We have an integrator who equips one motorway operator's maintenance yard, and they want a highway maintenance robot cart: a battery cart that drives along the guardrail, always on its left, so that nobody has to walk there. A robot arm reaches over the rail for litter and loose reflectors up to 0.5 kg, down to 0.5 m below the rail's top on the far side. The cart also trims growth just above the rail, out to 0.6 m behind its face. The rail is a two-wave beam 310 mm high, centred 720 mm above the road, with a plain rail flush above it up to 1.0 m. They'll fit other tools later, so the arm needs an ISO 9409-1-50-4-M6 flange, 10 kg with the tool, and at least 1.15 m of reach.

It should do 0.8 m/s, climb 6 %, work for 1.5 hours and recharge from the mains within 8. For the truck, keep it under 350 kg and within 2.0 m long, 1.0 m wide and 2.4 m high, not counting the arm. It mustn't tip with the arm loaded and stretched to either side. It stands in rain and spray, so aim for IP54. The yard wants to watch it remotely, drivers need a warning light at least 1.75 m up, and the emergency stop must still work if one switch sticks.

We'll build 30 a year, the arm included, because they want ten years of spares from one source. Aim for €60,000 build cost each, and no more than €30,000 of tooling for the whole machine. We have a general machine and fabrication shop with printing, coating and electronics benches, plus the usual outside foundries, moulders, forgers, extruders, gear cutters and catalogue suppliers.

# The design

Positions are in mm: x forward, y left towards the rail, z up from the road.

**What the work demands**

1. **Load cases.** At full reach with the tool hanging, the flange load alone puts 10 × 9.81 × 1.3 = 128 N m on the shoulder. Climbing takes 2,650 N × (6 % slope + 3 % rolling) = 240 N at 270 kg. I add a 200 N hand pull on each of the two equipment masts.

**Getting over a 1 m rail**

2. **Arm on top of the frame.** The shoulder axis sits at 1,306. On the deck it would be at about 400. To hold a hanging tool over the rail, the wrist must be at about 1,160. From the deck that leaves √(1,175² − 760²) = 900 mm of horizontal reach, against 1,166 from the top. A deck mount would also put the arm where the cabinet has to be.

3. **A hanging tool.** A 40 mm slotted profile runs out from the flange and a leg drops 438. The fingertips hang 556 below the beam's underside. The servo's 1 N m at 76 mm pinches with 13 N.

4. **A separate cutter.** If the arm carried the blade, it would need a tool change for every bush. Instead a bought 750 mm trimmer bar stands upright at the back and swings out over the rail, its underside about 70 above it. Even with all 2.55 kg at mid-bar, the swing needs 2.55 × 9.81 × 0.465 = 12 N m. The self-locking worm motor gives 35.

**Following the rail**

5. **Rollers, not optical steering.** At 0.8 m/s, one degree of heading error drifts 14 mm each second, so a sensor loop would be correcting all the time. Rollers touching the rail set the distance directly. One station would let the cart yaw about it, so there are two, 930 apart: a 5 mm dent then turns the cart by 0.3°. Red rollers run on both crests, and a white one on the plain rail.

6. **One steered drive wheel, one sprung.** Differential drive steers only while both wheels grip. Here the front hub motor steers ±45°, a radius of 630 / sin 45° = 890 mm. The rear one hangs on a rubber torsion spring, because a rigid wheel among so many would lift on uneven ground. 50 N m / 0.125 m presses it down with 400 N.

7. **Stance.** Three idle wheels and a castor carry the rest, two of them outboard on the rail side. The 45 kg battery lies on the deck. The arm stands at x 314, almost over the front wheels, so two outriggers lower wheels to x 640 and −862. Each 4,000 N actuator acts 84 mm from the hinge and the wheel 150, so it can press with 2.2 kN.

**Frame and cabinet**

8. **One tube size.** The frame is 40 × 40 × 2.5 S235, welded to an 8 mm deck. The shoulder's 459 N m peak, over cross rails 220 apart, puts 1.04 kN on each long rail, 652 and 200 from its ends: 160 N m, or about 39 MPa. The steel aerial mast sees 60 MPa under the hand pull, the aluminium camera pole 89 MPa. The steel yields at 235 MPa, the pole's 6063-T6 at about 170.

9. **Skins by duty.** The door, bay and cover are folded 1.5 mm steel. Flat removable panels are 2 mm aluminium, to save weight. The two rear boxes are 1.2 mm stainless, which needs no paint.

**Six joints from three sizes**

10. **Size the joints by position.** One size throughout would be simpler to stock. But the large set's bought gear, motor and brake weigh 5.6 kg against 1.0 for the small, so three large wrist joints would add 14 kg to the arm's end, more than its whole payload.

| Joint | Needed, holding 10 kg | Rated / peak |
|---|---|---|
| J1, J2 | 275 N m at J2 (estimate with arm weight) | 281 / 459 |
| J3 | 119 N m (estimate) | 126 / 217 |
| J4 to J6 | 16 N m at J4 (98 N × 165 mm, load alone, at the flange) | 39 / 54 |

Motor, gear and efficiency agree: 3.2 × 120 × 0.75 = 288 N m at J2. Crossed roller bearings in the gears carry the tilt. Every shaft is hollow, so supply and bus run inside.

11. **Tooling limit.** Die casting would need seven dies for 30 arms a year. Housings, arm tubes and elbow are sand-cast A356; housings and elbow get 3.5 mm of stock on their machined ends. Joint caps are powder-printed PA12, which needs no mould.

**Power, stop and leads**

12. **48 V main supply.** The pack holds 100 Ah; I budget 50 A at work and 92 A at peak, behind a 100 A breaker. The bought arm controller is fed through an inverter, which costs some energy but keeps it a catalogue unit.

13. **Stop.** A two-channel relay drops two contactors in series and the drivers' safe torque off inputs. It watches the contactors' mirror contacts. Cameras, siren and sign stay live.

14. **Tool leads** run outside, in a 30 mm conduit on four clamps, with 450 mm stored under the arm plate. This limits J1 to ±170°, J2 to ±100°, J3 to ±70° and J4 to J6 to ±90° from the parked pose. These limits alone don't keep the tool off the cart: with the other joints parked, J2 at −70° would drive the fixed finger about 17 mm through the front panel's face. Full reach needs such angles, so the arm controller must be set with the cart's outline as a zone that arm and tool may not enter. That zone isn't in the model yet.

**How it is made**

- Deck, brackets, panels, boxes, doors: laser cut, folded and tapped as needed. Their cut edges could cut hands, so they are filed by hand, on painted parts before coating.
- Frame, legs, guide: sawn tube, jig drilled, welded, powder coated.
- Arm castings: bored, drilled, painted.
- Joint internals, arm base, pole feet: turned, then milled or drilled.
- Bought: gears, motors, brakes, encoders, bearings, wheels, actuators, battery, switchgear, cameras, trimmer.

**Order of assembly**

1. Build and run in the joint modules. A sleeve backs the front bearing's inner ring while the shaft goes in, so the balls don't take the press force. The shaft seal follows.
2. Weld and coat the frame; set its rivet nuts.
3. Fit the wheels, battery, shelf and panels, then the cabinet, steering and switchgear.
4. Add the boxes, masts, guide, outriggers and cutter.
5. Lay in the conduit's stored length, slide in controller and inverter, and close the rear panel.
6. Build up the arm from its base, fit the tool, clamp on the conduit, test the stop.

For service, the switchgear is behind the road-side door. Battery, inverter and controller come out on the rail side, so the cart must first leave the rail.

**Check against the brief**

- Reach 1.15 m: met, 1,287 mm with the conduit's limits.
- 10 kg: to be tested. J2 has only 2 % over its estimated holding torque at full reach with the tool hanging, and J3 6 %. Both sums must be redone with weighed arm parts; a joint that falls short needs a larger gear and motor.
- Tool flange: met, four M6 on a 50 mm circle, 31.5 mm bore, 63 mm spigot and 6 mm dowel hole.
- 0.5 m below the rail's top: met, with little to spare. The fingertips hang 556 mm below the beam, which leaves 56 mm between beam and rail.
- 0.5 kg grip: to be tested. It needs friction of 0.19, and litter is wet. Bare metal fingers can fall short of that, so the lowest 30 mm of all three is dipped in liquid rubber, with the seats of the lowest rod and its screws masked.
- Trimming to 0.6 m: met, teeth reach 0.72 m.
- 0.8 m/s: met, 0.99 m/s.
- 6 % slope: motors give 250 N each against 240 N in all; wet grip to be tested.
- 1.5 hours: met by budget, 100 Ah / 50 A = 2 h. Recharge: 100 / 15 = 6.7 h.
- 350 kg: met by estimate, 270 kg; it could reach about 310. Weigh the first cart.
- Size: met. 1.80 m long with the outriggers at their widest, 0.85 m wide, 2.14 m high.
- Tipping: to be tested. I estimate the centre of mass stays 150 mm inside the wheels.
- IP54: to be tested. Both boxes' filter fans, the lower outlet filter and the electrical units out in the weather (hub motors, actuators, cutter and its swing motor, cameras, siren, sign, sensors, buttons and gripper servo) are specified without an IP rating, so their orders must name one. In the upper box, louvres would leave slits of about 4 mm, and open 8 mm grommets (8 − 3) / 2 = 2.5 mm round each 3 mm lead, enough for dust and spray. So its air leaves through a bought IP54 outlet filter, and the two grommets in its top close round their leads. The filter passes less air than louvres, so the computer's temperature has to be measured with it in place.
- Light: met, from 1.95 m up. Remote view: met, two cameras and a cellular router.
- Stop with one stuck switch: provided for, to be tested.
- Cost and tooling: not costed. Sand castings, printed caps, laser-cut plate and shared joint sizes serve them. Before release, parts and labour must be priced against €60,000, casting patterns and jigs against €30,000.
- Ten years of spares from one source: open. We make the arm, but its gears, motors, encoders and controller are bought, and need supply contracts or a stock.

Weak spot: the rear drive wheel sits 152 behind the idle axle line and scrubs in tight turns. Its side load on the rocker and its tyre wear are still to be worked out; if they are too high, the wheel must move towards that line.

design.py (build123d, millimetres) builds the pieces and their assembly, and ends with product, the parts list, where each made piece names the folder of its shop programs. Part 1 of 6:

FILE: design.py
"""Highway maintenance cart with a six-axis arm, a swing-out hedge cutter and a guardrail guide."""

import math
from collections import defaultdict, namedtuple
from contextlib import contextmanager
from dataclasses import dataclass
from functools import cache

from build123d import *


X, Y, Z, ORIGIN = Vector(1, 0, 0), Vector(0, 1, 0), Vector(0, 0, 1), Vector(0, 0, 0)
CUT = Mode.SUBTRACT

# Metric coarse threads, ISO 273 clearance holes, fits
PITCH = {2: 0.4, 2.5: 0.45, 3: 0.5, 4: 0.7, 5: 0.8, 6: 1, 8: 1.25, 10: 1.5, 12: 1.75}
CORE = {2: 1.6, 2.5: 2.05, 3: 2.5, 4: 3.3, 5: 4.2, 6: 5, 8: 6.8, 10: 8.5}
CLEAR = {2: 2.4, 2.5: 2.9, 3: 3.4, 4: 4.5, 5: 5.5, 6: 6.6, 8: 9, 10: 11, 12: 13}
HEAD = {2: 3.8, 2.5: 4.5, 3: 5.5, 4: 7, 5: 8.5, 6: 10, 8: 13}
NUT = {5: (8, 4.7), 6: (10, 5.2), 8: (13, 6.8), 10: (16, 8.4), 12: (18, 10.8)}  # across flats, height
LOCK_NUT = {5: 6.2, 6: 7, 8: 9.2, 12: 14.4}  # ISO 7040, height over the nylon ring
RIVET_NUT, CLINCH_NUT, INSERT = {5: (7, 12), 6: (9, 15)}, {4: (5.4, 7.9), 5: (6.4, 8.7)}, 4  # hole and length; hole and body; hole and length
WASHER = {6: (6.4, 12, 1.6), 8: (8.4, 16, 1.6)}  # ISO 7089
SUNK = 2.24  # ISO 10642 head, in diameters
SLIP, TIGHT, LEAD_IN, STRETCH = 0.06, 0.03, 0.5, 2
DowelSlot = namedtuple("DowelSlot", "circle dowel top floor")  # beside a pilot, which centres, a dowel only clocks
DOWEL_RUN = 1  # of a dowel in its slot, along the radius

# Deck and frame
DECK_Z, DECK_T, PLATE = 225, 8, 6
DECK_REAR, DECK_FRONT, ROAD_SIDE = -668, 332, -278
TUBE, TUBE_WALL = 40, 2.5
SLEEVE_D, SLEEVE_WALL, SLEEVE_HOLE = 13, 2, 13.1  # welded in and dressed flush where a bolt crosses a tube
FRAME_X, FRAME_Y, FRAME_TOP = (-486, 446), (-120.5, 219.5), 1114
FRAME_MID = Vector(sum(FRAME_X) / 2, sum(FRAME_Y) / 2, 0)
POST_X = (FRAME_X[0] + TUBE / 2, FRAME_X[1] - TUBE / 2)
POST_Y = (FRAME_Y[0] + TUBE / 2, FRAME_Y[1] - TUBE / 2)
RAIL_Z = (520, FRAME_TOP - TUBE / 2)
RAIL_SIDE_HOLES, RAIL_TOP_HOLES = (-300, 300), (-390, -170, 170, 390)
POLE_BRACKET_HOLES, PORT_PANEL_HOLE, END_PANEL_HOLES = (-260, -160), 380, (-95, 95)  # along their rails
ARM_PLATE_X, ARM_PLATE_T, ARM_PLATE_BORE, CROSS_RAIL_HOLES = 186, 16, 110, (-85, 85)
TOP_SEAM = 1.5  # between top panel and arm plate, filled with sealant
CROSS_RAIL_X = (POST_X[0], ARM_PLATE_X + TUBE / 2, POST_X[1])
PANEL, PANEL_SCREW_Z, REAR_SPLIT, TIE_BAR_Z = 2, (300, 990), -335, (520, 580)
CABLE_HOLE, LEAD_PORT = 40, 22
END_PORTS = [(60, 700), (60, 950)]  # y, z
BAY_PORTS = [(-200, 470), (0, 470), (200, 470), (250, 470), (-290, 470)]  # x, z
DECK_PORTS = [(-424, 150), (290, -50)]  # the drive wheels' sockets
DECK_WINDOWS = [((-246, 166), (-64, 163)), ((-262, 190), (-254, -136)), ((-645, -510), (-196, -70))]  # under battery, bay and lower box
FLOOR_LAP = 12
FRONT_LEADS, REAR_LEADS = [(6, 0, 5), (-6, 0, 4)], [(0, -8, 5), (-8, 4, 5), (6, 4, 8)]  # through the sealing grommets: across, up, size
TOP_PORT, SIREN_PORT, REAR_PORT, CONDUIT_PORT = (20, 105), (-415, 150), (-375, 800), (305, -32)
CONDUIT_STORE = 450  # lies under the arm plate and slides out through its grommet
ARM_CABLE, SIREN_CABLE, WHEEL_CABLE = 12, 10, 10
TRUNK_CORE, BRANCH_CORE, LIGHT_CORE = 10, 7, 3.6  # single PVC cores of 25, 10 and 2.5 mm2
ARM_CORE, WRIST_CORE, RED_CORE = 3, 2.3, "#c0281e rubber"  # single FEP cores of 2.5 and 1.5 mm2

# Orange cabinet
SKIN, CABINET_TOP = 1.5, 1175
COVER_Y = (-122, -60)
COVER_WINDOWS = [((-290, 250), (545, 1070)), ((-350, 350), (260, 430))]  # x, z, behind the bay
DOOR_W, DOOR_H, DOOR_LIP, DOOR_GAP = 788, 948, 18, 3
FOAM, GASKET = 6, 4  # free, as drawn, and squeezed
DOOR_Z = CABINET_TOP - DOOR_H / 2
BAY_FOOT, BAY_TOP, HINGE_STAND = DECK_Z + PLATE, CABINET_TOP - SKIN - DOOR_GAP, 5
TOP_BOLTS = [(-160, -106), (-116, -106)]
LATCH_IN, LATCH_Z, LATCH_CUT, KEEPER_Z, KEEPER_T = 40, (378, 1026), (24, 74), 24, 4
BUTTON_X, START_Z, STOP_Z, BUTTON_HOLE = -247, 977, 899, 22.3  # IEC 60947-5-1
BAY_SCREWS = [(FRAME_MID.X + x, z) for x in RAIL_SIDE_HOLES for z in RAIL_Z]
POLE_BRACKET_X, POLE_BRACKET_SCREWS = (-308, -150), [(FRAME_MID.X + x, RAIL_Z[1]) for x in POLE_BRACKET_HOLES]
PORT_PANEL_SCREWS = [(FRAME_MID.X - PORT_PANEL_HOLE, z) for z in RAIL_Z]
BACKPLATE_T, BACKPLATE_GAP = 3, 10
BACKPLATE_Y = COVER_Y[0] - SKIN - BACKPLATE_GAP - BACKPLATE_T
DIN_X, DIN_Z, DIN_LENGTH, DIN_HOLES = 50, (1000, 820), 460, (-220, 220)  # EN 60715 TH35
DIN_DEVICES = {"Main breaker": (-150, 0, 54, 90, 72), "Contactor": (-70, 0, 56, 100, 100), "Contactor 2": (10, 0, 56, 100, 100), "Precharge relay": (56, 0, 24, 90, 72),
               "Safety relay": (100, 0, 46, 100, 105), "Terminal block": (205, 0, 140, 70, 50), "Control breaker": (-160, 1, 18, 90, 72), "Converter 24 V": (-100, 1, 64, 124, 110),
               "Converter 12 V": (-30, 1, 40, 124, 100), "Fuse block": (50, 1, 80, 70, 50), "Cutter driver": (150, 1, 60, 110, 90)}  # x, row, size
WHEEL_DRIVER_AT, WHEEL_DRIVER_HOLES = (-200, 640), (-82, 82)
CART_BOARD_AT, CART_BOARD = (120, 640), (130, 80)
CART_BOARD_POSTS = [Vector(x, y) for x in (-60, 60) for y in (-35, 35)] + [Vector(-20, -22), Vector(18, -22), Vector(0, 21)]
CART_TERMINALS = ("supply", "front lift", "rear lift", "cutter swing", "siren", "obstacle", "servo", "bus", "tool sensors", "stop monitor")
BATTERY_AT, BATTERY, BATTERY_HOLES = (-40, FRAME_MID.Y), (520, 240, 220), (550, 180)
CONTROLLER_AT, CONTROLLER, CONTROLLER_HOLES = (180, 60), (360, 160, 400), (384, 100)
INVERTER_AT, INVERTER, INVERTER_HOLES = (-180, 60), (260, 180, 100), (284, 120)
SHELF_T, SHELF_PORT = 4, (-20, -58, 600, 36)  # x, y, length, width
SHELF_Z = RAIL_Z[0] + TUBE / 2 + SHELF_T
CASE_FOOT, REAR_VENTS = 3, {"Cabinet filter fan": (-180, 660), "Cabinet outlet filter": (190, 985)}  # x, z

# Stainless boxes
STAINLESS, BOX_X, BOX_NEAR = 1.2, -492, -272
Enclosure = namedtuple("Enclosure", "foot high wide deep lip vent vent_cut vent_x vent_z")
BOX_SPACER, BOX_GAP = 10, FRAME_X[0] - PANEL - BOX_X
LOWER_BOX = Enclosure(DECK_Z, 603, 400, 196, 18, 150, 124, -584, 705)
UPPER_BOX = Enclosure(DECK_Z + LOWER_BOX.high + BOX_SPACER, 630, 440, 188, 9, 118, 92, -610, 1387)
BOX_BOLTS = [(x, y) for x in (-630, -545) for y in (-220, 90)]
BOX_TIES = [(POST_Y[0], PANEL_SCREW_Z[1]), (FRAME_MID.Y + END_PANEL_HOLES[1], RAIL_Z[1])]  # y, z, into the frame
UPPER_OUTLET_Z = 1085  # beside the computer, below the door's keeper
GLANDS = [(-225, 1445), (-130, 1445), (-55, 1405), (110, 1445)]  # y, z
COMPUTER_AT, SWITCH_AT, CHARGER_AT = (0, 1110), (-50, 900), (0, 450)  # y, z
WALL_UNITS = {"Computer": (COMPUTER_AT, (220, 170, 60), (244, 120)), "Ethernet switch": (SWITCH_AT, (130, 70, 30), (146, 20)),
              "Charger": (CHARGER_AT, (160, 260, 80), (184, 200))}  # place, size, holes
MAINS_INLET = Plane((-532, BOX_NEAR + LOWER_BOX.wide, 275), X, Y).location
WALL_SOCKET, WALL_BOLTS = (-109, 1402), [(150, 1448), (133, 1156)]  # y, z
ROOF_Z = UPPER_BOX.foot + UPPER_BOX.high
EAVES_Z = ROOF_Z + 6
ROOF = [(-732, EAVES_Z), (-732, 1484), (-650, 1515), (-490, 1485), (-490, EAVES_Z)]  # middle of the sheet
KNOB_AT, CATCH_AT, CATCH_SPAN = (-516, -150), (-225, 796), 70
SIGN_POLE_AT, SIGN_POLE_D, SIGN_POLE_TOP, SIGN_SOCKET_TOP = (-708, -12), 25, 1800, 1540
SIGN, SIGN_Z, SIGN_SCREW_Z, SIGN_PIN = (28, 230, 126), 1668, (1700, 1770), 28
HOOP, HOOP_WIRE, HOOP_Y = (32, 68), 4, (-245, -165)
ROOF_PORT, ROOF_HOLE, RAFTERS, SIGN_LEAD, SIGN_LEAD_Z = (-600, SIGN_POLE_AT[1]), 14, (-14, 14), 6, 1735
SERVICE_PLUG = Plane((-438, -140, 1359), z_dir=(-X).rotate(Axis.Y, -22)).location

# A door overlaps its box; place is the middle of its face
Door = namedtuple("Door", "name place wide high lip t latches buttons swing")


def box_door(name, box, latch_z):
    over = 2 * (STAINLESS + DOOR_GAP)
    middle = Vector(BOX_X - box.deep - GASKET - STAINLESS, BOX_NEAR + box.wide / 2, box.foot + box.high / 2)
    return Door(name, Plane(middle, -Y, -X).location, box.wide + over, box.high + over, box.lip, STAINLESS, [(box.wide / 2 - STAINLESS - LATCH_IN, latch_z)], [], 90)


MAIN_DOOR = Door("Main", Plane((0, ROAD_SIDE, DOOR_Z), X, -Y).location, DOOR_W, DOOR_H, DOOR_LIP, SKIN,
                 [(DOOR_W / 2 - 2 * SKIN - DOOR_GAP - LATCH_IN, z - DOOR_Z) for z in LATCH_Z], [(BUTTON_X, z - DOOR_Z) for z in (START_Z, STOP_Z)], 120)
LOWER_DOOR, UPPER_DOOR = box_door("Lower", LOWER_BOX, 0), box_door("Upper", UPPER_BOX, -24)

# Wheels and outriggers
WHEEL_R, TYRE_W, HUB_TYRE_W = 100, 50, 60
HUB_WHEELS = [(292, -220), (-490, -15)]
FORK_W, FORK_HALF, FORK_BOLTS, FORK_FEET = 80, 38, (-36, 36), [(-20, -14), (20, -14)]
FORK_TOP = DECK_Z - DECK_T - 2 - PLATE - WHEEL_R
STEER_D, STEER_FLANGE, STEER_LOCK, STEER_BOLTS = 64, 10, 45, [(x, y) for x in (-50, 50) for y in (-18, 66)]
STEER_CASE = (124, (-39, 80))
ROCKER_PIVOT, ROCKER_BOLTS, ROCKER_TRAVEL = Vector(-125, 0, 90), (-10, 10), 6  # from the rear drive wheel's centre
ROCKER_HEEL, ROCKER_NOSE = (-40, -52), (75, 40)  # where its stops meet the deck, from the pivot
TORSION_CASE, TORSION_CORE, TORSION_FEET = 50, 38, (76, 40)
CASTOR_AT, CASTOR_R, CASTOR_TRAIL, CASTOR_HOLES = (350, 280), 87.5, 45, (80, 60)
IDLE_LEGS = [(-338, -250, 0), (-338, 105, 180), (-338, 250, 0)]  # x, y, turn: one axle line
LEG_D, LEG_WALL, LEG_END, LEG_OFFSET, LUG_T = 45, 3, 42, 52, 12
LUG_SLOT, LUG_PLAY = 30, 0.2
LEG_TOP = DECK_Z - DECK_T - PLATE - WHEEL_R
LEG_BOLTS = [(x, y) for x in (-46, 46) for y in (-14, 32)]
BUSH_D, BUSH_L, PIN_D, CHANNEL_W, CHANNEL_T = 18, 51, 10, 60, 4
HINGE_OUT, HINGE_Z, OUTRIGGER_REACH = 44, DECK_Z + BUSH_D / 2, 150
LEVER, ANCHOR = (85, 0), (14, 386)  # the actuator's pins from the hinge
OUTRIGGERS = {"front": (FRAME_X[1] + HINGE_OUT, 0, 52), "rear": (DECK_REAR - HINGE_OUT, 180, 65)}  # x, turn, raised
ANCHOR_BOLT_Z = (HINGE_Z + ANCHOR[1] - 16, HINGE_Z + ANCHOR[1] + 16)
STUB_POST_TOP, HINGE_GUSSET_H, HINGE_GUSSET_Y = 665, 50, (-12, 12)

# Rail guide
GUIDE, GUIDE_WALL, GUIDE_Y, GUIDE_Z = 35, 2, (-118, 437), (548, 885)
GUIDE_X = FRAME_X[1] + PANEL + GUIDE
GUIDE_BOLT_Z = [z + GUIDE / 2 for z in GUIDE_Z]
ROLLER_D, ROLLER_H, ROLLER_OUT, ROLLER_Y = 68, 70, 37, 440
ROLLER_TABS = [(573, 1), (862, -1)]  # z, side: the red rollers run on the crests of a 310 W-beam, the white one over them on a higher beam
REAR_TABS = (655, 862)  # the second station, which gives the cart its heading
AXLE_SPACER = LEG_OFFSET - (TYRE_W + LUG_T) / 2 + 1
STRIP_T, STRIP_Z, SONAR_Z = 4, (345, 925), (360, 398)

# Masts
POLE_AT, POLE_D, HEAD_Z, HEAD_T = (-240, -184), 32, 1798, 3
FOOT_D, FOOT_T, FOOT_H, FOOT_CIRCLE, FOOT_PIN = 68, 6, 34, 54, 22
DOME_AT, DOME_SCREWS, HEAD_WALL_Y = (-234, -312, 1880), [(-256, 1925), (-212, 1925)], -240
DOME_R, DOME_DROP, DOME_TURN = 54, 50, -40
SIREN_AT, SIREN_SCREWS = (-305, -170), [(-305, -198), (-305, -142)]
BULLET_AT, BULLET_SCREWS = (-198, -125), [(-198, -141), (-198, -109)]
HEAD_PORT, DOME_LEAD_Z, MAST_PORT = (-240, -125), 1912, (-548, 175)
MAST_X, MAST_TOP, MAST_KNOB_Z = -590, 1804, 1746
ROUTER_AT, GNSS_AT, MAST_SCREWS = (-622, 200), (-500, 200), (-38, 38)

# Hedge cutter
SWING_AT, SWING_SHAFT = Vector(-469, 392, 1040), 18  # swung out, the cutter lies over a rail of 1 m height
SWING_BOLT_Z, GEARBOX_X, GEARBOX_HOLES = (950, 1050), -520, (56, 70)  # the gearbox's face
SWING_HUB_D, SWING_HUB_L, CUTTER_HOLES = 40, 60, [(x, z) for x in (-25, 25) for z in (60, 180)]
CUTTER_TIP, TOOTH_PITCH, TEETH, BLADE_W = 965, 38, 19, 74
CUTTER_PIVOT, BLADE_STROKE = 135, TOOTH_PITCH  # each tooth passes right over a gap

ARM_AT = Vector(314, 105, FRAME_TOP + ARM_PLATE_T)
SHOULDER_Z, UPPER_ARM, FOREARM, FLANGE_OUT = 176.5, 607, 568, 108
SLEW, LEAN, RISE, TOOL_TURN = 19, 3, 6, -3
BASE_D, BASE_FOOT, BASE_CIRCLE, BASE_POCKET, BASE_POCKETS, BASE_PLUG_Z, BASE_PLUG_L, BASE_SPOT = 192, 14, 170, 38, 8, 36, 124, 32
BAND, RUN_GAP, SLANT, STOCK = 1.5, 1, 8, 3.5
CAP_LIP, CAP_WALL, CAP_SCREWS = 16, 4.2, (78, 180, 282)
SEAL_CORD, SEAL_ROOM, SEAL_Z = 2.5, 2, 12.5
SEAL_STEP, SEAL_RAMP_Z, SEAL_RAMP = 1, 7.5, 30  # the O-ring passes the screw holes free, then a ramp leads it into its narrower bore
RAMP_L = SEAL_STEP / math.tan(math.radians(SEAL_RAMP))
LIP_BITE = 0.3  # how far a seal's lip is drawn into what it runs on

# A seam: a spigot in a socket, radial screws, and a rubber band over their heads
Seam = namedtuple("Seam", "name d spigot depth screw count band")
SEAM_L = Seam("Shoulder", 148, 132, 12, 4, 10, 11)
SEAM_M = Seam("Elbow", 116, 100, 12, 4, 8, 11)
SEAM_UPPER = Seam("Upper arm", 108, 92, 12, 4, 8, 11)
SEAM_FORE = Seam("Forearm", 96, 80, 12, 4, 6, 11)
SEAM_S = Seam("Wrist", 88, 76, 9, 3, 6, 8.5)

# A housing: barrel diameters (front, belly, rim), the branch's height, reach, root and seam, then rim and cap
Housing = namedtuple("Housing", "name barrel branch_z reach root seam blend wall rim_z rim_bore cap_z cap_d cap_slope")
SHOULDER = Housing("Shoulder", (148, 149, 136), 86, 104, 134, SEAM_L, 8, 5, 160, 131, 203, 120, 3)
ELBOW = Housing("Elbow", (116, 118, 112), 64, 74, 100, SEAM_UPPER, 6, 4.5, 117, 106, 162, 102, 3)
WRIST = Housing("Wrist", (88, 90, 88), 71, 54, 74, SEAM_S, 3, 4.5, 114, 81, 166, 82, 7)
HAND = Housing("Hand", (84, 85, 84), 60, 54, 62, SEAM_S, 3, 4.5, 116, 77, 164, 80, 7)
BEND_Z, BEND_REACH = 60, 100
UPPER_TUBE = [(74, 0), (69, 60), (61.5, 140), (55, 260), (53, 350), (54, UPPER_ARM - SHOULDER.reach - ELBOW.reach)]  # radius, along
FORE_TUBE = [(48, 0), (42.5, 80), (39, 190), (42, 320), (44, FOREARM - BEND_REACH - WRIST.reach)]
LINK_WALL, SPIGOT_WALL = 4.5, 8
CONDUIT_D, CONDUIT_HOLE, CONDUIT_STAND, SADDLE = 30, 36, 33, 6
STRAPS = {"A": (UPPER_TUBE, 140, -100), "B": (UPPER_TUBE, 412, -100), "C": (FORE_TUBE, 14, 80), "D": (FORE_TUBE, 366, 80)}  # tube, along, turn

# Tool flange: ISO 9409-1-50-4-M6
ISO_CIRCLE, ISO_BORE, ISO_SPIGOT, ISO_DOWEL = 50, 31.5, 63, 6
DRUM_D, DRUM_BORE, DRUM_CIRCLE, TOOL_FLANGE_T = 81, 64, 72, 12
DRUM_L = FLANGE_OUT - HAND.branch_z - TOOL_FLANGE_T
TOOL_SOCKET_Z, TOOL_SOCKET_PITCH = 14 - DRUM_L, 1  # M8 x 1, IEC 61076-2-104

# Tool frame
ADAPTER_T, TOOL_PLATE, TOOL_PLATE_BOLTS = 8, (170, 80, 8), (-65, 65)
ADAPTER_SLOT = DowelSlot(ISO_CIRCLE, ISO_DOWEL, 0, -ADAPTER_T)
PROFILE, SLOT, SLOT_LIP = 40, 8.2, 4  # 40 x 40 profile, slot 8
LEG_OUT, BEAM_BEYOND, LEG_DROP = 292, 220, 438
LEG_TIES, BEAM_TIES = (122, 258), (-165, 150)
GUSSET_T, BIG_GUSSET, SMALL_GUSSET = 3, (90, 100), (40, 56)
TRAY, TRAY_PORT, PILLAR, PILLAR_HOLES = (226, 130, 34), (-34, -34), 45, (110, 40)
SERVO, SERVO_AXIS, FINGER_L, FINGER_RODS, EYE_X = (46, 20, 36), 24, 84, (20, 48, 76), 52

Bearing = namedtuple("Bearing", "name bore outside width")
BEARINGS = {b.bore: b for b in (Bearing("6801", 12, 21, 5), Bearing("6803", 17, 26, 5), Bearing("6804", 20, 32, 7),
                                Bearing("6805", 25, 37, 7), Bearing("6806", 30, 42, 7))}
BEARING_FIT, BEARING_PLAY, JOURNAL_FIT = 0.012, 0.024, 0.01  # N7, G6, and m5 or g6
WAVE_SPRING_T, WAVE_SPRING_FREE, WAVE_SPRING_ROOM = 0.6, 2.2, 1.5
SHIELD_T, BOARD_T, BOARD_GAP, READ_HEAD = 8, 1.6, 8, (7, 16, 4)


@dataclass(frozen=True)
class Drive:
    """A joint module, along z from the running gap back to its board"""
    name: str
    size: int  # strain wave gear
    ratio: int
    rated: int  # N m at the joint, with the gear 75 % efficient
    peak: int  # the gear's repeated peak
    speed: int
    watts: int
    seam: Seam
    body: int  # gear and motor across
    flange: int
    flange_circle: float
    flange_screw: int
    flange_screws: int
    seat_z: int
    gear_z: int
    output: int
    output_circle: int
    output_screw: int
    race: int  # of the crossed roller bearing
    pilot: int
    tie_circle: float
    tie_screw: float
    stator: int
    stator_bore: int
    stator_l: int
    journal: int
    brake: int
    brake_circle: float
    brake_l: int
    tube: int
    tube_bore: int
    board: int
    board_circle: int

    stator_z = property(lambda s: s.gear_z + 14)
    shield_z = property(lambda s: s.stator_z + s.stator_l + 5)
    brake_z = property(lambda s: s.shield_z + SHIELD_T)
    encoder_z = property(lambda s: s.brake_z + s.brake_l + 1.5)
    wall_z = property(lambda s: s.encoder_z + 4.5)
    cover_z = property(lambda s: s.wall_z + BEARINGS[s.tube].width + 2)
    board_z = property(lambda s: s.cover_z + BOARD_GAP)
    cover_circle = property(lambda s: (s.body + s.stator - 1) / 2)
    rotor_seat = property(lambda s: s.journal + 3.5)
    hub_seat = property(lambda s: s.journal - 2)
    v_ring = property(lambda s: s.journal + 0.6)
    recess = property(lambda s: s.flange + 0.5)
    tied_from_behind = property(lambda s: s.race > s.tie_circle)
    encoder = property(lambda s: s.journal + 9)
    head_x = property(lambda s: -s.encoder / 2 - 0.5 - READ_HEAD[0] / 2)
    lead = property(lambda s: 5 if s.watts > 200 else 3)  # three FEP cores of 1.5 or 0.5 mm2
    lead_hole = property(lambda s: s.lead + 1.5)
    lead_x = property(lambda s: s.stator / 2 - 4.5)
    slot = property(lambda s: DowelSlot(s.output_circle, 4, 3, -2.5))


LARGE = Drive("Large", size=32, ratio=120, rated=281, peak=459, speed=120, watts=800, seam=SEAM_L, body=115, flange=142,
              flange_circle=132, flange_screw=5, flange_screws=12, seat_z=22, gear_z=52, output=84, output_circle=66, output_screw=8,
              race=111, pilot=44, tie_circle=104, tie_screw=4, stator=94, stator_bore=58, stator_l=50, journal=30, brake=84, brake_circle=72,
              brake_l=20, tube=20, tube_bore=17, board=86, board_circle=66)
MEDIUM = Drive("Medium", size=25, ratio=120, rated=126, peak=217, speed=180, watts=450, seam=SEAM_M, body=89, flange=107,
               flange_circle=98, flange_screw=4, flange_screws=8, seat_z=14, gear_z=36, output=64, output_circle=50, output_screw=6,
               race=64, pilot=32, tie_circle=78, tie_screw=3, stator=76, stator_bore=47, stator_l=28, journal=25, brake=66, brake_circle=57,
               brake_l=14, tube=17, tube_bore=14, board=86, board_circle=66)
SMALL = Drive("Small", size=17, ratio=100, rated=39, peak=54, speed=180, watts=180, seam=SEAM_S, body=63, flange=79,
              flange_circle=71, flange_screw=3, flange_screws=6, seat_z=11, gear_z=31, output=44, output_circle=34, output_screw=4,
              race=44, pilot=22, tie_circle=54, tie_screw=2.5, stator=48, stator_bore=31, stator_l=28, journal=20, brake=44, brake_circle=38,
              brake_l=14, tube=12, tube_bore=10, board=62, board_circle=42)
RACE_Z, ENCODER_HUB_L, ENCODER_SCREW_Z, ENCODER_SCREW_TURN = 11, 7.5, 5.3, 130
BOARD_POSTS, COVER_SCREWS, LEAD_HOLE = (90, 215, 325), (60, 180, 300), 6  # degrees from the branch
BOARD_PLUGS = {"branch": (0.4, 0.62), "through": (-0.4, 0.62), "motor": (0, -0.74), "brake": (0.52, -0.62), "lead hole": (-0.55, 0),
               "motor encoder": (-0.72, 0.3), "output encoder": (-0.78, -0.2), "bus": (0, 0.5), "tool": (-0.67, 0.48)}  # in board radii


# ---------------------------------------------------------------- features

def outline(points, plane=Plane.XY):
    """A sketch through corners (x, y); a third number rounds a corner, or chamfers it if negative."""
    corners = []
    for before, here, after in zip(points[-1:] + points[:-1], points, points[1:] + points[:1]):
        p, size = Vector(here[:2]), here[2] if len(here) > 2 else 0
        u, v = (Vector(before[:2]) - p).normalized(), (Vector(after[:2]) - p).normalized()
        if size > 0:
            half = math.radians(u.get_angle(v)) / 2
            run = size / math.tan(half)
            corners.append([p + u * run, p + (u + v).normalized() * size * (1 / math.sin(half) - 1), p + v * run])
        else:
            corners.append([p - u * size, p - v * size] if size else [p])
    with BuildSketch(plane) as sketch:
        with BuildLine():
            for corner, following in zip(corners, corners[1:] + corners[:1]):
                if len(corner) > 1:
                    (ThreePointArc if len(corner) == 3 else Line)(*corner)
                if (following[0] - corner[-1]).length > 1e-6:
                    Line(corner[-1], following[0])
        make_face()
    return sketch.sketch


def turned(points, mode=Mode.ADD, at=ORIGIN, way=Z):
    """Revolves corners (radius, along) about the line from at along way."""
    across = -X if abs(way.X) < 0.9 else -Z
    revolve(outline(points, Plane(at, across, across.cross(way))), Axis(at, way), mode=mode)


def prism(points, way, start, end, mode=Mode.ADD):
    """Extrudes corners along X (given as y, z), Y (x, z) or Z (x, y)."""
    plane = Plane.YZ.offset(start) if way == X else Plane.XZ.offset(-start) if way == Y else Plane.XY.offset(start)
    extrude(outline(points, plane), end - start, dir=way, mode=mode)


def block(xs, ys, zs, r=0, way=Z, mode=Mode.ADD):
    """A block between limits, or centred where one size is given; its edges along way are rounded."""
    spans = [s if isinstance(s, tuple) else (-s / 2, s / 2) for s in (xs, ys, zs)]
    along = spans.pop([X, Y, Z].index(way))
    (a, b), (c, d) = spans
    prism([(a, c, r), (b, c, r), (b, d, r), (a, d, r)], way, *along, mode)


def facing(points, way):
    return [Plane(Vector(p), z_dir=way).location for p in points]


def rods(places, d, length, mode=Mode.ADD):
    with Locations(*places):
        Cylinder(d / 2, length, align=(Align.CENTER, Align.CENTER, Align.MIN), mode=mode)


@cache
def stepped(*corners):
    """The body of a hole with a countersink or a step."""
    return Solid.revolve(Face(Wire.make_polygon([(r, 0, z) for r, z in corners])), 360, Axis.Z).rotate(Axis.Z, 37)


def holes(places, d, depth, sink=0):
    """Holes into the faces that the places stand on, countersunk to the diameter sink."""
    with Locations(*places):
        if sink:
            add(stepped((0, 0), (sink / 2, 0), (d / 2, (d - sink) / 2), (d / 2, -depth), (0, -depth)), mode=CUT)
        else:
            Cylinder(d / 2, depth, align=(Align.CENTER, Align.CENTER, Align.MAX), mode=CUT)


def tapped(places, m, depth):
    """Blind threads, drilled three pitches deeper."""
    floor = -depth - 3 * PITCH[m]
    with Locations(*places):
        add(stepped((0, 0), (m / 2, 0), (m / 2, -depth), (CORE[m] / 2, -depth), (CORE[m] / 2, floor), (0, floor)), mode=CUT)


def dowel_slot(slot):
    with BuildSketch(Plane.XY.offset(slot.top)) as section:
        with Locations((slot.circle / 2, 0)):
            SlotOverall(slot.dowel + SLIP + DOWEL_RUN, slot.dowel + SLIP)
    extrude(section.sketch, slot.floor - slot.top, mode=CUT)


def circle(d, angles, z=0, at=(0, 0)):
    return [Vector(at[0], at[1], z) + (X * d / 2).rotate(Axis.Z, a) for a in angles]


def evenly(count):
    return [360 * (k + 0.5) / count for k in range(count)]


def grid(size, z=0, at=(0, 0)):
    return [Vector(at[0] + i * size[0] / 2, at[1] + j * size[1] / 2, z) for i in (-1, 1) for j in (-1, 1)]


def radial(d, angles, z):
    return [Rot(0, 0, a) * Pos(d / 2, 0, z) * Rot(0, 90, 0) for a in angles]


def ring(bore, outside, z0, z1, edge=0, mode=Mode.ADD, at=ORIGIN, way=Z):
    inner = -edge if bore else 0
    turned([(bore / 2, z0, inner), (outside / 2, z0, -edge), (outside / 2, z1, -edge), (bore / 2, z1, inner)], mode, at, way)


def folded(line, t, r):
    """The section of a sheet that follows the line, with inside radius r."""
    points, sides = [Vector(p) for p in line], ([], [])
    ways = [(b - a).normalized() for a, b in zip(points, points[1:])]
    for p, u, v in zip(points, ways[:1] + ways, ways + ways[-1:]):
        mitre, turn = Z.cross(u + v) / (1 + u.dot(v)) * t / 2, u.cross(v).Z
        for side, s in zip(sides, (1, -1)):
            side.append((p.X + s * mitre.X, p.Y + s * mitre.Y, 0 if abs(turn) < 1e-9 else r if turn * s > 0 else r + t))
    return sides[0] + sides[1][::-1]


def flange(middle, out, up, length, height, t, ears=0):
    """A square bend of inside radius t that starts at middle, on the sheet's outer face; ears widen its wall."""
    plane = Plane(middle, out, out.cross(up))
    bend = [(0, 0), (2 * t, 0, 2 * t), (2 * t, height), (t, height), (t, t, t), (0, t)]
    extrude(outline(bend, plane), length / 2, both=True)
    if ears:
        extrude(outline([(t, 3 * t), (2 * t, 3 * t), (2 * t, height), (t, height)], plane), length / 2 + ears, both=True)


def pan(plane, w, h, depth, t, open_side=None):
    """A tray whose outer floor lies on the plane, with relieved corners, which are welded shut and dressed after folding"""
    a, b = w / 2 - 2 * t, h / 2 - 2 * t
    extrude(outline([(-a, -b), (a, -b), (a, b), (-a, b)], plane), t, dir=plane.z_dir)
    for out, far, half in ((plane.x_dir, a, b), (-plane.x_dir, a, b), (plane.y_dir, b, a), (-plane.y_dir, b, a)):
        if open_side is None or out != open_side:
            flange(plane.origin + out * far, out, plane.z_dir, 2 * half, depth, t, t - 0.2)


def square_tube(size, wall, way, span):
    for across, r, mode in ((size, 2 * wall, Mode.ADD), (size - 2 * wall, wall, CUT)):
        block(*[span if way == w else across for w in (X, Y, Z)], r, way, mode)


# ---------------------------------------------------------------- arm: links and covers

def branch(reach, z):
    """The mouth of a housing's branch, looking out of it."""
    return Plane((reach, 0, z), Z, X).location


def seam_screws(seam, d, mouth=Location()):
    return [mouth * place for place in radial(d, evenly(seam.count), 0.5 - seam.depth / 2)]


def socket(seam, mouth):
    """Faces a link's end, bores it for a spigot, and sinks the band's seat and the screws."""
    at, way = mouth.position, Plane(mouth).z_dir
    r, seat, far = seam.spigot / 2, seam.d / 2 - BAND, seam.d / 2 + 12
    turned([(0, -seam.depth), (r, -seam.depth), (r, 0, -LEAD_IN), (seat, 0), (seat, -seam.band), (far, -seam.band), (far, 20), (0, 20)], CUT, at, way)
    holes(seam_screws(seam, 2 * seat, mouth), CLEAR[seam.screw], seat - r + 1, SUNK * seam.screw)


def rim_plane(h):
    return Plane((0, 0, h.rim_z), z_dir=Z.rotate(Axis.Y, -SLANT))


def rim_rise(h):
    return round(h.barrel[2] / 2 * math.tan(math.radians(SLANT)))


def cap_screws(h, d):
    return radial(d, CAP_SCREWS, h.rim_z - rim_rise(h) - 5)


def barrel_line(h):
    top = h.rim_z + rim_rise(h) + STOCK
    return [(d / 2, z) for d, z in zip(h.barrel, (RUN_GAP - STOCK, 0.4 * top, top))]


def barrel_at(h, z):
    """The barrel's diameter at that height."""
    return 2 * Edge.make_spline([Vector(p) for p in barrel_line(h)]).find_intersection_points(Axis((0, z, 0), X))[0].X


def blend_branch(part, seam, reach, z, root, blend):
    """Adds a tapered branch with machining stock to a barrel, and blends the two."""
    end, barrel = reach + STOCK, max(part.faces(), key=lambda f: f.area)
    r = max(root + (seam.d - root) * end / (reach - seam.band), seam.d) / 2
    turned([(0, 0), (root / 2, 0), (r, end), (0, end)], at=Z * z, way=X)
    fillet([e for e in part.edges() if e.geom_type == GeomType.BSPLINE and barrel.distance_to(e @ 0.5) < 0.01], blend)


@cache
def housing_skin(h):
    """A housing's outside as cast, with stock on its three ends."""
    front, belly, rear = barrel_line(h)
    with BuildPart() as skin:
        with BuildSketch(Plane(ORIGIN, -X, Y)):
            with BuildLine():
                Spline(front, belly, rear)
                Polyline(rear, (0, rear[1]), (0, front[1]), front)
            make_face()
        revolve(axis=Axis.Z)
        blend_branch(skin, h.seam, h.reach, h.branch_z, h.root, h.blend)
    return skin.part


def housing_mouths(h, drive):
    """The cored openings' radii: front, rear, branch."""
    return drive.body / 2 - 2, h.rim_bore / 2 - SEAL_STEP - 2, h.seam.spigot / 2 - 4


@cache
def housing_room(h, drive):
    """The cored hollow of a housing"""
    front, rear, side = housing_mouths(h, drive)
    ledge, lip, top = drive.seat_z + 3 * drive.flange_screw + 3, h.rim_z - rim_rise(h) - CAP_LIP - 2, barrel_line(h)[2][1] + 8
    wall = [(barrel_at(h, z) / 2 - h.wall, z) for z in (ledge + 8, h.branch_z, lip - 10)]
    root, neck = h.root / 2 - h.wall, h.reach - h.seam.depth - 3
    with BuildPart() as room:
        turned([(0, 0), (min(root, side) - 1, 0), (side, neck), (side, h.reach + 10), (0, h.reach + 10)], at=Z * h.branch_z, way=X)
        turned([(0, 0), (drive.flange / 2 + 8, 0), (drive.flange / 2, ledge - 1), (0, ledge + 2)], CUT)
        ring(0, h.rim_bore + 7, lip, top, mode=CUT)
        turned([(0, -10), (front, -10), (front, ledge), (*wall[0], 5), *wall[1:], (rear, lip), (rear, top), (0, top)])
    return room.part


def rim_bore_line(h, play=0):
    """The stepped bore for a cap, from its narrow end outward."""
    r, low = h.rim_bore / 2 - play, h.rim_z - rim_rise(h)
    return [(r - SEAL_STEP, low - SEAL_RAMP_Z - RAMP_L), (r, low - SEAL_RAMP_Z), (r, h.rim_z + rim_rise(h) + 1), (0, h.rim_z + rim_rise(h) + 1)]


def make_housing(h, drive):
    lip = h.rim_z - rim_rise(h) - CAP_LIP - 1
    with BuildPart() as housing:
        add(housing_skin(h))
        add(housing_room(h, drive), mode=CUT)
        split(bisect_by=rim_plane(h), keep=Keep.BOTTOM)
        recess, pilot, deep = drive.recess / 2, drive.body / 2, drive.seat_z + 3 * drive.flange_screw + 12
        turned([(0, -10), (90, -10), (90, RUN_GAP), (recess, RUN_GAP, -LEAD_IN), (recess, drive.seat_z), (pilot, drive.seat_z, -LEAD_IN), (pilot, deep), (0, deep)], CUT)
        turned([(0, lip), (h.rim_bore / 2 - SEAL_STEP, lip), *rim_bore_line(h)], CUT)
        tapped(facing(circle(drive.flange_circle, evenly(drive.flange_screws), drive.seat_z), -Z), drive.flange_screw, 2 * drive.flange_screw + 1.5)
        socket(h.seam, branch(h.reach, h.branch_z))
        holes(cap_screws(h, cap_screw_seat(h) + 3), CLEAR[3], 12, 3 + SUNK * 3)
    return housing.part


def cap_screw_seat(h):
    return round(barrel_at(h, h.rim_z - rim_rise(h) - 8) + 0.1, 1)


def make_cap(h):
    low, spigot = h.rim_z - rim_rise(h), h.rim_bore / 2 - 0.15
    inside, crown = spigot - CAP_WALL, Plane((0, 0, h.cap_z), X.rotate(Axis.Y, h.cap_slope), Z.rotate(Axis.Y, h.cap_slope))
    with BuildPart() as cap:
        foot, tip = barrel_at(h, low - 1) / 2, h.cap_d / 2 - 1
        with BuildSketch(Plane.XZ):
            with BuildLine():
                ThreePointArc((foot, low - 1), ((foot + tip) / 2 + 1, (low + h.cap_z + 7) / 2), (tip, h.cap_z + 8))
                Polyline((tip, h.cap_z + 8), (0, h.cap_z + 8), (0, low - 1), (foot, low - 1))
            make_face()
        revolve(axis=Axis.Z)
        split(bisect_by=crown, keep=Keep.BOTTOM)
        fillet(cap.faces().filter_by(GeomType.PLANE).sort_by(Axis.Z)[-1].edges(), round(h.cap_d / 11))
        split(bisect_by=rim_plane(h), keep=Keep.TOP)
        dish = lambda a: [(0.9 * a, -a, 0.6 * a), (0.9 * a, a, 0.6 * a), (-a, a, 0.95 * a), (-a, -a, 0.95 * a)]
        loft([outline(dish(round(0.34 * h.cap_d)), crown), outline(dish(round(0.29 * h.cap_d)), crown.offset(-2.5))], ruled=True, mode=CUT)
        turned([(0, low - CAP_LIP), (spigot - SEAL_STEP, low - CAP_LIP, -0.8), *rim_bore_line(h, 0.15)])
        roof = h.cap_z - 9
        turned([(0, low - CAP_LIP), (inside, low - CAP_LIP), (inside, h.rim_z), (min(inside, tip - 5), roof, 4), (0, roof)], CUT)
        ring(h.rim_bore - 2 * (SEAL_STEP + SEAL_ROOM), h.rim_bore, low - SEAL_Z - 1.7, low - SEAL_Z + 1.7, mode=CUT)  # O-ring groove
        holes(cap_screws(h, h.rim_bore), INSERT, CAP_WALL + 1)
    return cap.part


def make_cap_seal(h):
    with BuildPart() as seal:
        Torus((h.rim_bore - SEAL_ROOM) / 2 - SEAL_STEP, SEAL_CORD / 2)
    return seal.part


def make_gap_seal(d):
    """Sits in the mouth of the gear's recess; its lip closes the running gap against the next link's face"""
    r, seat = d.recess / 2, (d.recess + LIP_BITE) / 2
    with BuildPart() as seal:
        turned([(r - 0.9, RUN_GAP + 3.5), (r - 0.9, RUN_GAP - 0.2), (r - 0.5, -LIP_BITE), (r - 0.1, -LIP_BITE), (r - 0.35, RUN_GAP), (seat, RUN_GAP + LEAD_IN), (seat, RUN_GAP + 3.5)])
    return seal.part


def make_arm_base():
    top, r = SHOULDER_Z - SHOULDER.branch_z, SEAM_L.d / 2
    with BuildPart() as base:
        turned([(58, 0, -1), (BASE_D / 2, 0, -1), (BASE_D / 2, BASE_FOOT + 4), (r, 62, 60), (r, top), (58, top)])
        socket(SEAM_L, Pos(0, 0, top))
        with BuildSketch(Plane.XY.offset(BASE_FOOT)):
            with PolarLocations(r + 0.5 + BASE_POCKET, BASE_POCKETS):
                SlotOverall(2 * BASE_POCKET, BASE_POCKET)
        extrude(amount=top, mode=CUT)
        holes(facing(circle(BASE_CIRCLE, evenly(4), BASE_FOOT), Z), CLEAR[8], BASE_FOOT)
        holes(facing(circle(BASE_CIRCLE, (0,), BASE_FOOT), Z), ISO_DOWEL, BASE_FOOT)
        holes(radial(2 * r + 1, (180,), BASE_PLUG_Z), 20, 20)
        rods(radial(2 * r + 1, (180,), BASE_PLUG_Z), BASE_SPOT, 25, CUT)
    return base.part


def tube_radius(rows, along):
    return Edge.make_spline([Vector(row) for row in rows]).find_intersection_points(Axis((0, along, 0), X))[0].X


def waisted(rows, start, end, mode=Mode.ADD):
    """Revolves a smooth line through the rows, closed to the axis by the corners start and end."""
    with BuildSketch(Plane.XZ) as section:
        with BuildLine():
            Spline(*rows)
            Polyline(rows[-1], *end, (0, end[-1][1]), (0, start[0][1]), *start, rows[0])
        make_face()
    revolve(section.sketch, Axis.Z, mode=mode)


def link_room(rows, near, far, past=0):
    """The cored hollow of an arm tube"""
    length, a, b = rows[-1][1], near.spigot / 2 - SPIGOT_WALL, far.spigot / 2 - SPIGOT_WALL
    stations = [30, *[z for _, z in rows[1:-1]], length - 30]
    with BuildPart() as room:
        waisted([(tube_radius(rows, z) - LINK_WALL, z) for z in stations], [(a, -near.depth - past), (a, 4)], [(b, length - 4), (b, length + far.depth + past)])
    return room.part


def make_link_tube(rows, near, far):
    length, a, b = rows[-1][1], (near.spigot - SLIP) / 2, (far.spigot - SLIP) / 2
    low, high = 0.5 - near.depth, length + far.depth - 0.5
    with BuildPart() as tube:
        waisted(rows, [(a - LEAD_IN, low), (a, low + LEAD_IN), (a, 0)], [(b, length), (b, high - LEAD_IN), (b - LEAD_IN, high)])
        add(link_room(rows, near, far), mode=CUT)
        holes(seam_screws(near, near.spigot), near.screw, SPIGOT_WALL + 1)
        holes(seam_screws(far, far.spigot, Pos(0, 0, length) * Rot(180, 0, 0)), far.screw, SPIGOT_WALL + 1)
    return tube.part


def domed(r, z0):
    """A barrel that closes in a dome behind the forearm's axis."""
    with BuildSketch(Plane(ORIGIN, -X, Y)) as section:
        with BuildLine():
            Spline((r, z0), (r, BEND_Z / 2), (r - 1, BEND_Z), (0.72 * r, BEND_Z + 0.7 * r), (0, BEND_Z + r - 2), tangents=[(0, 1), (-1, 0)])
            Polyline((0, BEND_Z + r - 2), (0, z0), (r, z0))
        make_face()
    revolve(section.sketch, Axis.Z)


@cache
def bend_skin():
    with BuildPart() as skin:
        domed(SEAM_M.d / 2, -STOCK)
        blend_branch(skin, SEAM_FORE, BEND_REACH, BEND_Z, 102, 8)
    return skin.part


@cache
def bend_room():
    """The cored hollow of the forearm's bend"""
    front, side, r = SEAM_M.spigot / 2 - 4, SEAM_FORE.spigot / 2 - 4, SEAM_M.d / 2 - 5
    with BuildPart() as room:
        domed(r, 24)
        turned([(0, -10), (front, -10), (front, 16), (r, 24), (0, 24)])
        turned([(0, -2), (41, 0), (42.5, BEND_REACH - 26), (side, BEND_REACH - 16), (side, BEND_REACH + 10), (0, BEND_REACH + 10)], at=Z * BEND_Z, way=X)
    return room.part


def make_forearm_bend():
    with BuildPart() as bend:
        add(bend_skin())
        add(bend_room(), mode=CUT)
        socket(SEAM_M, Rot(180, 0, 0))
        socket(SEAM_FORE, branch(BEND_REACH, BEND_Z))
    return bend.part


def make_band(seam):
    """Its bore is drawn at its free size."""
    with BuildPart() as band:
        ring(seam.d - 2 * BAND - STRETCH, seam.d + 0.6, -seam.band, 0)
    return band.part


# ---------------------------------------------------------------- arm: joint modules

def tube_seat(d):
    """Where the cable tube's front shoulder lies, and how far its end enters the flange."""
    return 6, 8


def output_hub(d, back):
    """What every output has: a boss and pilot toward the gear, the cable tube's seat, screws and the dowel's slot."""
    pilot, bore, m = (d.pilot - SLIP) / 2, d.tube / 2 + 0.025, d.output_screw
    shoulder, seat = tube_seat(d)
    turned([(0, 0), (d.output / 2, 0), (d.output / 2, 3), (pilot, 3), (pilot, shoulder, -LEAD_IN), (0, shoulder)])
    turned([(0, back), (bore + 3, back), (bore, back + 3), (bore, shoulder - 0.2), (bore + 0.2, shoulder), (0, shoulder)], CUT)
    screws = facing(circle(d.output_circle, evenly(6), back), -Z)
    holes(screws, CLEAR[m], 3 - back)
    holes(screws, HEAD[m] + 1, -3 - back)
    dowel_slot(d.slot)


def make_output_flange(d):
    seam = d.seam
    with BuildPart() as flange_:
        ring(0, seam.spigot - SLIP, -seam.depth, 0, LEAD_IN)
        output_hub(d, -seam.depth)
        tapped(seam_screws(seam, seam.spigot), seam.screw, 2 * seam.screw + 3)
    return flange_.part


def make_tool_drum():
    floor = -8
    with BuildPart() as drum:
        r, seat = DRUM_D / 2, DRUM_D / 2 - 0.5
        turned([(0, floor), (DRUM_BORE / 2, floor), (DRUM_BORE / 2, -DRUM_L, -LEAD_IN), (r, -DRUM_L, -0.3), (r, -SEAM_S.band), (seat, -SEAM_S.band), (seat, -1), (r, -1), (r, 0, -0.3), (0, 0)])
        output_hub(SMALL, floor)
        tapped(facing(circle(DRUM_CIRCLE, evenly(6), -DRUM_L), -Z), 3, 9)
        holes(radial(DRUM_D, (90,), TOOL_SOCKET_Z), 8, 10)
    return drum.part


def make_tool_flange():
    """ISO 9409-1-50-4-M6; its face is z = 0."""
    t, step, pilot = TOOL_FLANGE_T, 6, (DRUM_BORE - SLIP) / 2
    with BuildPart() as flange_:
        turned([(0, step), (ISO_BORE / 2, step), (ISO_BORE / 2, 0, -LEAD_IN), (ISO_SPIGOT / 2, 0, -LEAD_IN), (ISO_SPIGOT / 2, 3.5),
                (DRUM_D / 2, 3.5, -LEAD_IN), (DRUM_D / 2, t), (pilot, t), (pilot, t + 3, -LEAD_IN), (0, t + 3)])
        holes(facing(circle(ISO_CIRCLE, evenly(4)), -Z), 6, t + 3)
        holes(facing(circle(ISO_CIRCLE, (0,)), -Z), ISO_DOWEL, t + 3)
        holes(facing(circle(DRUM_CIRCLE, evenly(6), 3.5), -Z), CLEAR[3], t)
    return flange_.part


def make_gear_case(d):
    """Rigid ring and the crossed roller bearing's outer ring."""
    r, front, m, race = (d.body - SLIP) / 2, 2 + d.flange_screw, d.tie_screw, d.race / 2 + 0.1
    with BuildPart() as case:
        turned([(d.output / 2 + 0.1, 4), (r, 4), (r, front), (d.flange / 2, front), (d.flange / 2, d.seat_z, -LEAD_IN), (r, d.seat_z),
                (r, d.gear_z, -LEAD_IN), (d.output / 2 + 1, d.gear_z, -LEAD_IN), (d.output / 2 + 1, d.gear_z - 2.5), (d.output / 2 + 0.1, d.gear_z - 2.5)])
        turned([(0, 0), (race, 0), (race, RACE_Z - 1.9), (race + 1.9, RACE_Z), (race, RACE_Z + 1.9), (race, RACE_Z + 4.2), (0, RACE_Z + 4.2)], CUT)
        holes(facing(circle(d.flange_circle, evenly(d.flange_screws), front), -Z), CLEAR[d.flange_screw], d.seat_z - front)
        if d.tied_from_behind:
            holes(tie_places(d, d.gear_z, Z), m, 2 * m + 2)
        else:
            holes(tie_places(d, 4, -Z), CLEAR[m], d.gear_z)
            holes(tie_places(d, 4, -Z), HEAD[m] + 0.4, tie_head_z(d) - 4)
    return case.part


def tie_places(d, z, way):
    """Of the screws that tie gear and motor together."""
    return facing(circle(d.tie_circle, evenly(4), z), way)


def tie_length(d):
    return 40 if d.tied_from_behind else 5 * int((d.gear_z - 4 + d.tie_screw + 1) // 5)


def tie_head_z(d):
    return d.gear_z + (tie_length(d) - 2 * d.tie_screw) * (1 if d.tied_from_behind else -1)

def make_gear_output(d):
    """Flexspline and the crossed roller bearing's inner ring."""
    r, race, hole, wall = d.output / 2, d.race / 2, d.v_ring / 2 + 0.3, 3 + 2 * d.output_screw + 6
    with BuildPart() as output:
        turned([(d.pilot / 2, 3, -LEAD_IN), (r, 3), (r, d.gear_z - 3), (r - 1, d.gear_z - 3), (r - 1, wall), (hole, wall), (hole, 6.5), (d.pilot / 2, 6.5)])
        turned([(r - 1, 4), (race, 4), (race, RACE_Z - 1.8), (race + 1.8, RACE_Z), (race, RACE_Z + 1.8), (race, RACE_Z + 4), (r - 1, RACE_Z + 4)])
        holes(facing(circle(d.output_circle, evenly(6), 3), -Z), d.output_screw, 2 * d.output_screw + 3)
        holes(facing(circle(d.output_circle, (0,), 3), -Z), 4, 5)
    return output.part


def make_wave_generator(d):
    with BuildPart() as cam:
        ring(d.hub_seat - TIGHT, d.output - 2.2, d.gear_z - 12, d.gear_z - 3, 0.2)
    return cam.part


def make_motor_housing(d):
    bearing, r, pilot = BEARINGS[d.journal], d.body / 2 - 0.25, d.output / 2 + 1 - SLIP / 2
    z, seat, m = d.gear_z, (bearing.outside + BEARING_PLAY) / 2, d.tie_screw
    with BuildPart() as housing:
        turned([(seat - 1, z - 2, -LEAD_IN), (pilot, z - 2, -LEAD_IN), (pilot, z), (r, z, -0.3), (r, d.shield_z, -0.3), (d.stator / 2, d.shield_z, -LEAD_IN),
                (d.stator / 2, d.stator_z), (d.stator / 2 - 2, d.stator_z), (d.stator / 2 - 2, z + 11), (seat, z + 11, -LEAD_IN), (seat, z + 4),
                (seat - 2.5, z + 4), (seat - 2.5, z + 2), (seat - 1, z + 2)])
        if d.tied_from_behind:
            holes(tie_places(d, d.shield_z, Z), CLEAR[m], d.shield_z - z)
            holes(tie_places(d, d.shield_z, Z), HEAD[m] + 0.5, d.shield_z - tie_head_z(d))
        else:
            tapped(tie_places(d, z, -Z), m, 2 * m + 1)
        tapped(facing(circle(d.cover_circle, COVER_SCREWS, d.shield_z), Z), m, 2 * m + 1)
    return housing.part


def make_stator(d):
    z0, z1, r, bore = d.stator_z, d.stator_z + d.stator_l, (d.stator - SLIP) / 2, d.stator_bore / 2
    with BuildPart() as stator:
        turned([(bore, z0, -1), (r, z0, -LEAD_IN), (r, z1 - 5), (r - 1, z1 - 5), (r - 1, z1, 2), (bore + 1, z1, 2), (bore + 1, z1 - 5), (bore, z1 - 5)])
    return stator.part


def make_rotor(d):
    with BuildPart() as rotor:
        ring(d.rotor_seat + 0.05, d.stator_bore - 1, d.stator_z + 3, d.stator_z + d.stator_l - 3, 0.3)
    return rotor.part


def shaft_seats(d):
    """The ground diameters: for the wave generator and the brake's hub, for the seal, and for the bearings."""
    return d.hub_seat, d.journal - SLIP, d.journal + JOURNAL_FIT


def make_motor_shaft(d):
    """Wave generator, bearings, rotor and brake hub each stop on a shoulder."""
    (hub, track, r), seat, bore, end = (size / 2 for size in shaft_seats(d)), d.rotor_seat / 2, d.tube / 2 + 1.5, d.encoder_z + 3.5
    with BuildPart() as shaft:
        turned([(bore, d.gear_z - 12), (hub, d.gear_z - 12, -LEAD_IN), (hub, d.gear_z - 3), (track, d.gear_z - 3, -0.3), (track, d.gear_z + 3.5), (r, d.gear_z + 3.5),
                (r, d.gear_z + 11), (seat, d.gear_z + 11), (seat, d.stator_z), (seat + 2, d.stator_z), (seat + 2, d.stator_z + 3), (seat, d.stator_z + 3),
                (seat, d.shield_z - 2, -0.3), (r, d.shield_z - 2), (r, d.brake_z + 1, -0.3), (hub, d.brake_z + 1), (hub, end, -LEAD_IN), (bore, end)])
    return shaft.part


def make_wave_spring(b):
    """Three waves, drawn at their free height."""
    r, low, high = b.outside / 2 - 0.2, WAVE_SPRING_T / 2, WAVE_SPRING_FREE - WAVE_SPRING_T / 2
    waves = [(-1.1, low), (-0.9, low), (-0.53, high), (-0.43, high), (0.43, low), (0.53, low), (0.9, high), (1.1, high)]
    with BuildPart() as spring:
        prism(folded([(x * r, z) for x, z in waves], WAVE_SPRING_T, 3), Y, -2 * r, 2 * r)
        ring(2 * r - 4, 2 * r, -1, 2 * WAVE_SPRING_FREE, mode=Mode.INTERSECT)
    return spring.part


def make_v_ring(d):
    """Grips the cable tube and runs on the wave generator's face, so that no grease passes through the hollow shaft to the brake."""
    r, lip, face = 0.96 * (d.tube / 2 + 0.5), d.v_ring / 2, d.gear_z - 12
    with BuildPart() as seal:
        turned([(r, face - 4.5), (lip - 0.8, face - 4.5), (lip - 0.8, face - 2), (r + 1.6, face - 2), (lip, face), (lip, face + 2 * LIP_BITE), (r + 0.4, face - 1.6), (r, face - 1.6)])
    return seal.part


def make_end_shield(d):
    r, pilot, seat, z = d.body / 2 - 0.25, (d.stator - SLIP) / 2, (BEARINGS[d.journal].outside + BEARING_PLAY) / 2, d.shield_z
    spigot = (d.brake + 2 - SLIP) / 2
    with BuildPart() as shield:
        turned([(seat, z - 2, -LEAD_IN), (pilot, z - 2, -LEAD_IN), (pilot, z), (r, z, -0.3), (r, d.brake_z - 2, -0.3), (spigot, d.brake_z - 2),
                (spigot, d.brake_z, -0.3), (seat - 2.5, d.brake_z), (seat - 2.5, z + 5 + WAVE_SPRING_ROOM), (seat, z + 5 + WAVE_SPRING_ROOM)])
        holes(facing(circle(d.cover_circle, COVER_SCREWS, d.brake_z), Z), CLEAR[d.tie_screw], SHIELD_T)
        holes(facing(circle(d.brake_circle, COVER_SCREWS, d.brake_z), Z), d.tie_screw, SHIELD_T + 2)
        holes(facing([(d.lead_x, 0, d.brake_z)], Z), d.lead_hole, SHIELD_T + 2)
    return shield.part


def make_brake(d):
    z, m = d.brake_z, d.tie_screw
    with BuildPart() as brake:
        ring(d.journal + 6.4, d.brake, z, z + d.brake_l, LEAD_IN)
        ring(0, d.brake_circle - CLEAR[m] - 2, z + 2.9, z + 6.1, mode=CUT)
        screws = facing(circle(d.brake_circle, COVER_SCREWS, z + d.brake_l), Z)
        holes(screws, CLEAR[m], d.brake_l)
        holes(screws, HEAD[m] + 0.4, d.brake_l - 9)
        block((d.lead_x - 3, d.brake), 6, (z, z + d.brake_l), mode=CUT)
    return brake.part


def make_brake_disc(d):
    z = d.brake_z
    with BuildPart() as disc:
        ring(d.hub_seat - TIGHT, d.journal + 6, z + 1, d.encoder_z, 0.2)
        ring(d.journal + 2, d.brake_circle - CLEAR[d.tie_screw] - 2.4, z + 3, z + 6)
    return disc.part


def make_brake_cover(d):
    r, seat, z = d.body / 2 - 0.25, (BEARINGS[d.tube].outside - BEARING_FIT) / 2, d.brake_z - 2
    with BuildPart() as cover:
        turned([(d.brake / 2 + 1, z, -LEAD_IN), (r, z, -0.3), (r, d.cover_z, -LEAD_IN), (seat, d.cover_z, -LEAD_IN), (seat, d.wall_z + 2),
                (seat - 2, d.wall_z + 2), (seat - 2, d.wall_z), (d.brake / 2 + 1, d.wall_z)])
        holes(facing(circle(d.cover_circle, COVER_SCREWS, d.cover_z), Z), CLEAR[d.tie_screw], d.cover_z - z)
        holes(facing(circle(d.board_circle, BOARD_POSTS, d.cover_z), Z), 2.5, d.cover_z - d.wall_z)
        holes(facing(head_screws(d, d.cover_z) + [(d.head_x, 0, d.cover_z)], Z), CLEAR[2], d.cover_z - d.wall_z)
        block((d.lead_x - 3, d.body), 12, (z, d.cover_z), 6, mode=CUT)  # way for the leads
    return cover.part


def head_screws(d, z):
    return [(d.head_x, y, z) for y in (-5, 5)]


def make_encoder_ring(d, bore):
    with BuildPart() as magnet:
        ring(bore + 0.05, bore + 2.8, 0, 3.5)
        ring(bore + 2, d.encoder, 0.5, 3.5)
    return magnet.part


def encoder_screw(d):
    return radial(d.tube - JOURNAL_FIT + 8, (ENCODER_SCREW_TURN,), ENCODER_SCREW_Z)[0]


def make_output_encoder(d):
    """On a hub with a set screw: once that is loose, the output flange draws out with its cable tube."""
    with BuildPart() as encoder:
        add(make_encoder_ring(d, d.tube))
        ring(d.tube + 0.05, d.tube + 9, 3, ENCODER_HUB_L)
        holes([encoder_screw(d) * Pos(0, 0, 1)], 3, 6)
    return encoder.part


def make_read_head(hole):
    with BuildPart() as head:
        block(*READ_HEAD[:2], (0, READ_HEAD[2]), 2.5)
        holes(facing([(0, y, 0) for _, y, _ in head_screws(SMALL, 0)] + [ORIGIN] * (hole > 2), -Z), hole, READ_HEAD[2])
    return head.part


def make_cable_tube(d):
    r, raw, bore, (shoulder, seat) = (d.tube - JOURNAL_FIT) / 2, d.tube / 2 + 0.5, d.tube_bore / 2, tube_seat(d)
    with BuildPart() as tube:
        turned([(bore, shoulder - seat), (r, shoulder - seat, -0.3), (r, shoulder), (raw, shoulder), (raw, d.wall_z + 2), (r, d.wall_z + 2),
                (r, d.cover_z + ENCODER_HUB_L, -0.3), (bore, d.cover_z + ENCODER_HUB_L)])
    return tube.part


def board_shape(d):
    """A drive board's radius, the flat that lets the leads by, and its centre hole."""
    return d.board / 2, d.board / 2 - 7, 12


def board_plug(d, name):
    x, y = BOARD_PLUGS[name]
    return Vector(round(x * d.board / 2), round(y * d.board / 2), d.board_z + BOARD_T)


def make_drive_board(d):
    r, flat, hole = board_shape(d)
    with BuildPart() as board:
        ring(hole, 2 * r, 0, BOARD_T)
        block((flat, 2 * r), 2 * r, (0, BOARD_T), mode=CUT)
        holes(facing(circle(d.board_circle, BOARD_POSTS), -Z), 2.7, BOARD_T)
        holes(facing([X * board_plug(d, "lead hole").X], -Z), LEAD_HOLE, BOARD_T)
    return board.part


def make_shaft_seal(d):
    r, out = (d.journal - LIP_BITE) / 2, BEARINGS[d.journal].outside / 2 - 1 + TIGHT
    with BuildPart() as seal:
        turned([(r, 0), (r + 1, 0), (r + 1.6, 3), (out - 1.2, 3), (out - 1.2, 0), (out, 0), (out, 4, -0.3), (r + 0.6, 4), (r, 1)])
    return seal.part


def make_bearing_ring(b, inner):
    """The balls are drawn as a ridge on the inner ring"""
    parting, middle = b.bore + 0.32 * (b.outside - b.bore), b.width / 2
    with BuildPart() as race:
        ring(*((b.bore, parting) if inner else (parting + 0.4, b.outside)), 0, b.width, 0.3)
        if inner:
            ring(parting - 1, parting + 2, middle - 0.8, middle + 0.8)
        else:
            ring(0, parting + 2.1, middle - 0.83, middle + 0.83, mode=CUT)
    return race.part


def make_strap(rows, along):
    """Two hose clips, drawn tight, with the saddle of a conduit holder."""
    r = tube_radius(rows, along)
    with BuildPart() as strap:
        for z in (-12, 3):
            a, b = (tube_radius(rows, along + z + edge) - TIGHT for edge in (0, 9))
            turned([(a, z), (a + 0.8, z), (b + 0.8, z + 9), (b, z + 9)])
            block(18, (max(a, b) + 0.2, max(a, b) + 8), (z + 0.5, z + 8.5), 2, X)
        block((tube_radius(rows, along - 12) + 0.3, r + SADDLE), 60, 24)
        block((r + 0.2, r + SADDLE), 8, (3, 12))
        holes(eye_screws(r + SADDLE), 4, SADDLE + 1)
    return strap.part


def eye_screws(x):
    return facing([(x, y, 0) for y in (-25, 25)], X)


def make_conduit_eye():
    stand = CONDUIT_STAND
    with BuildPart() as eye:
        block((0, 3), 60, 22, 4, X)
        block((0, stand - CONDUIT_D / 2 - 1), 16, 22, 2, X)
        ring(CONDUIT_D + 2, CONDUIT_D + 12, -11, 11, 1, at=X * stand)
        block((stand + CONDUIT_D / 2 + 4, stand + CONDUIT_D / 2 + 14), 8, 16)
        holes(eye_screws(3), CLEAR[4], 3)
    return eye.part
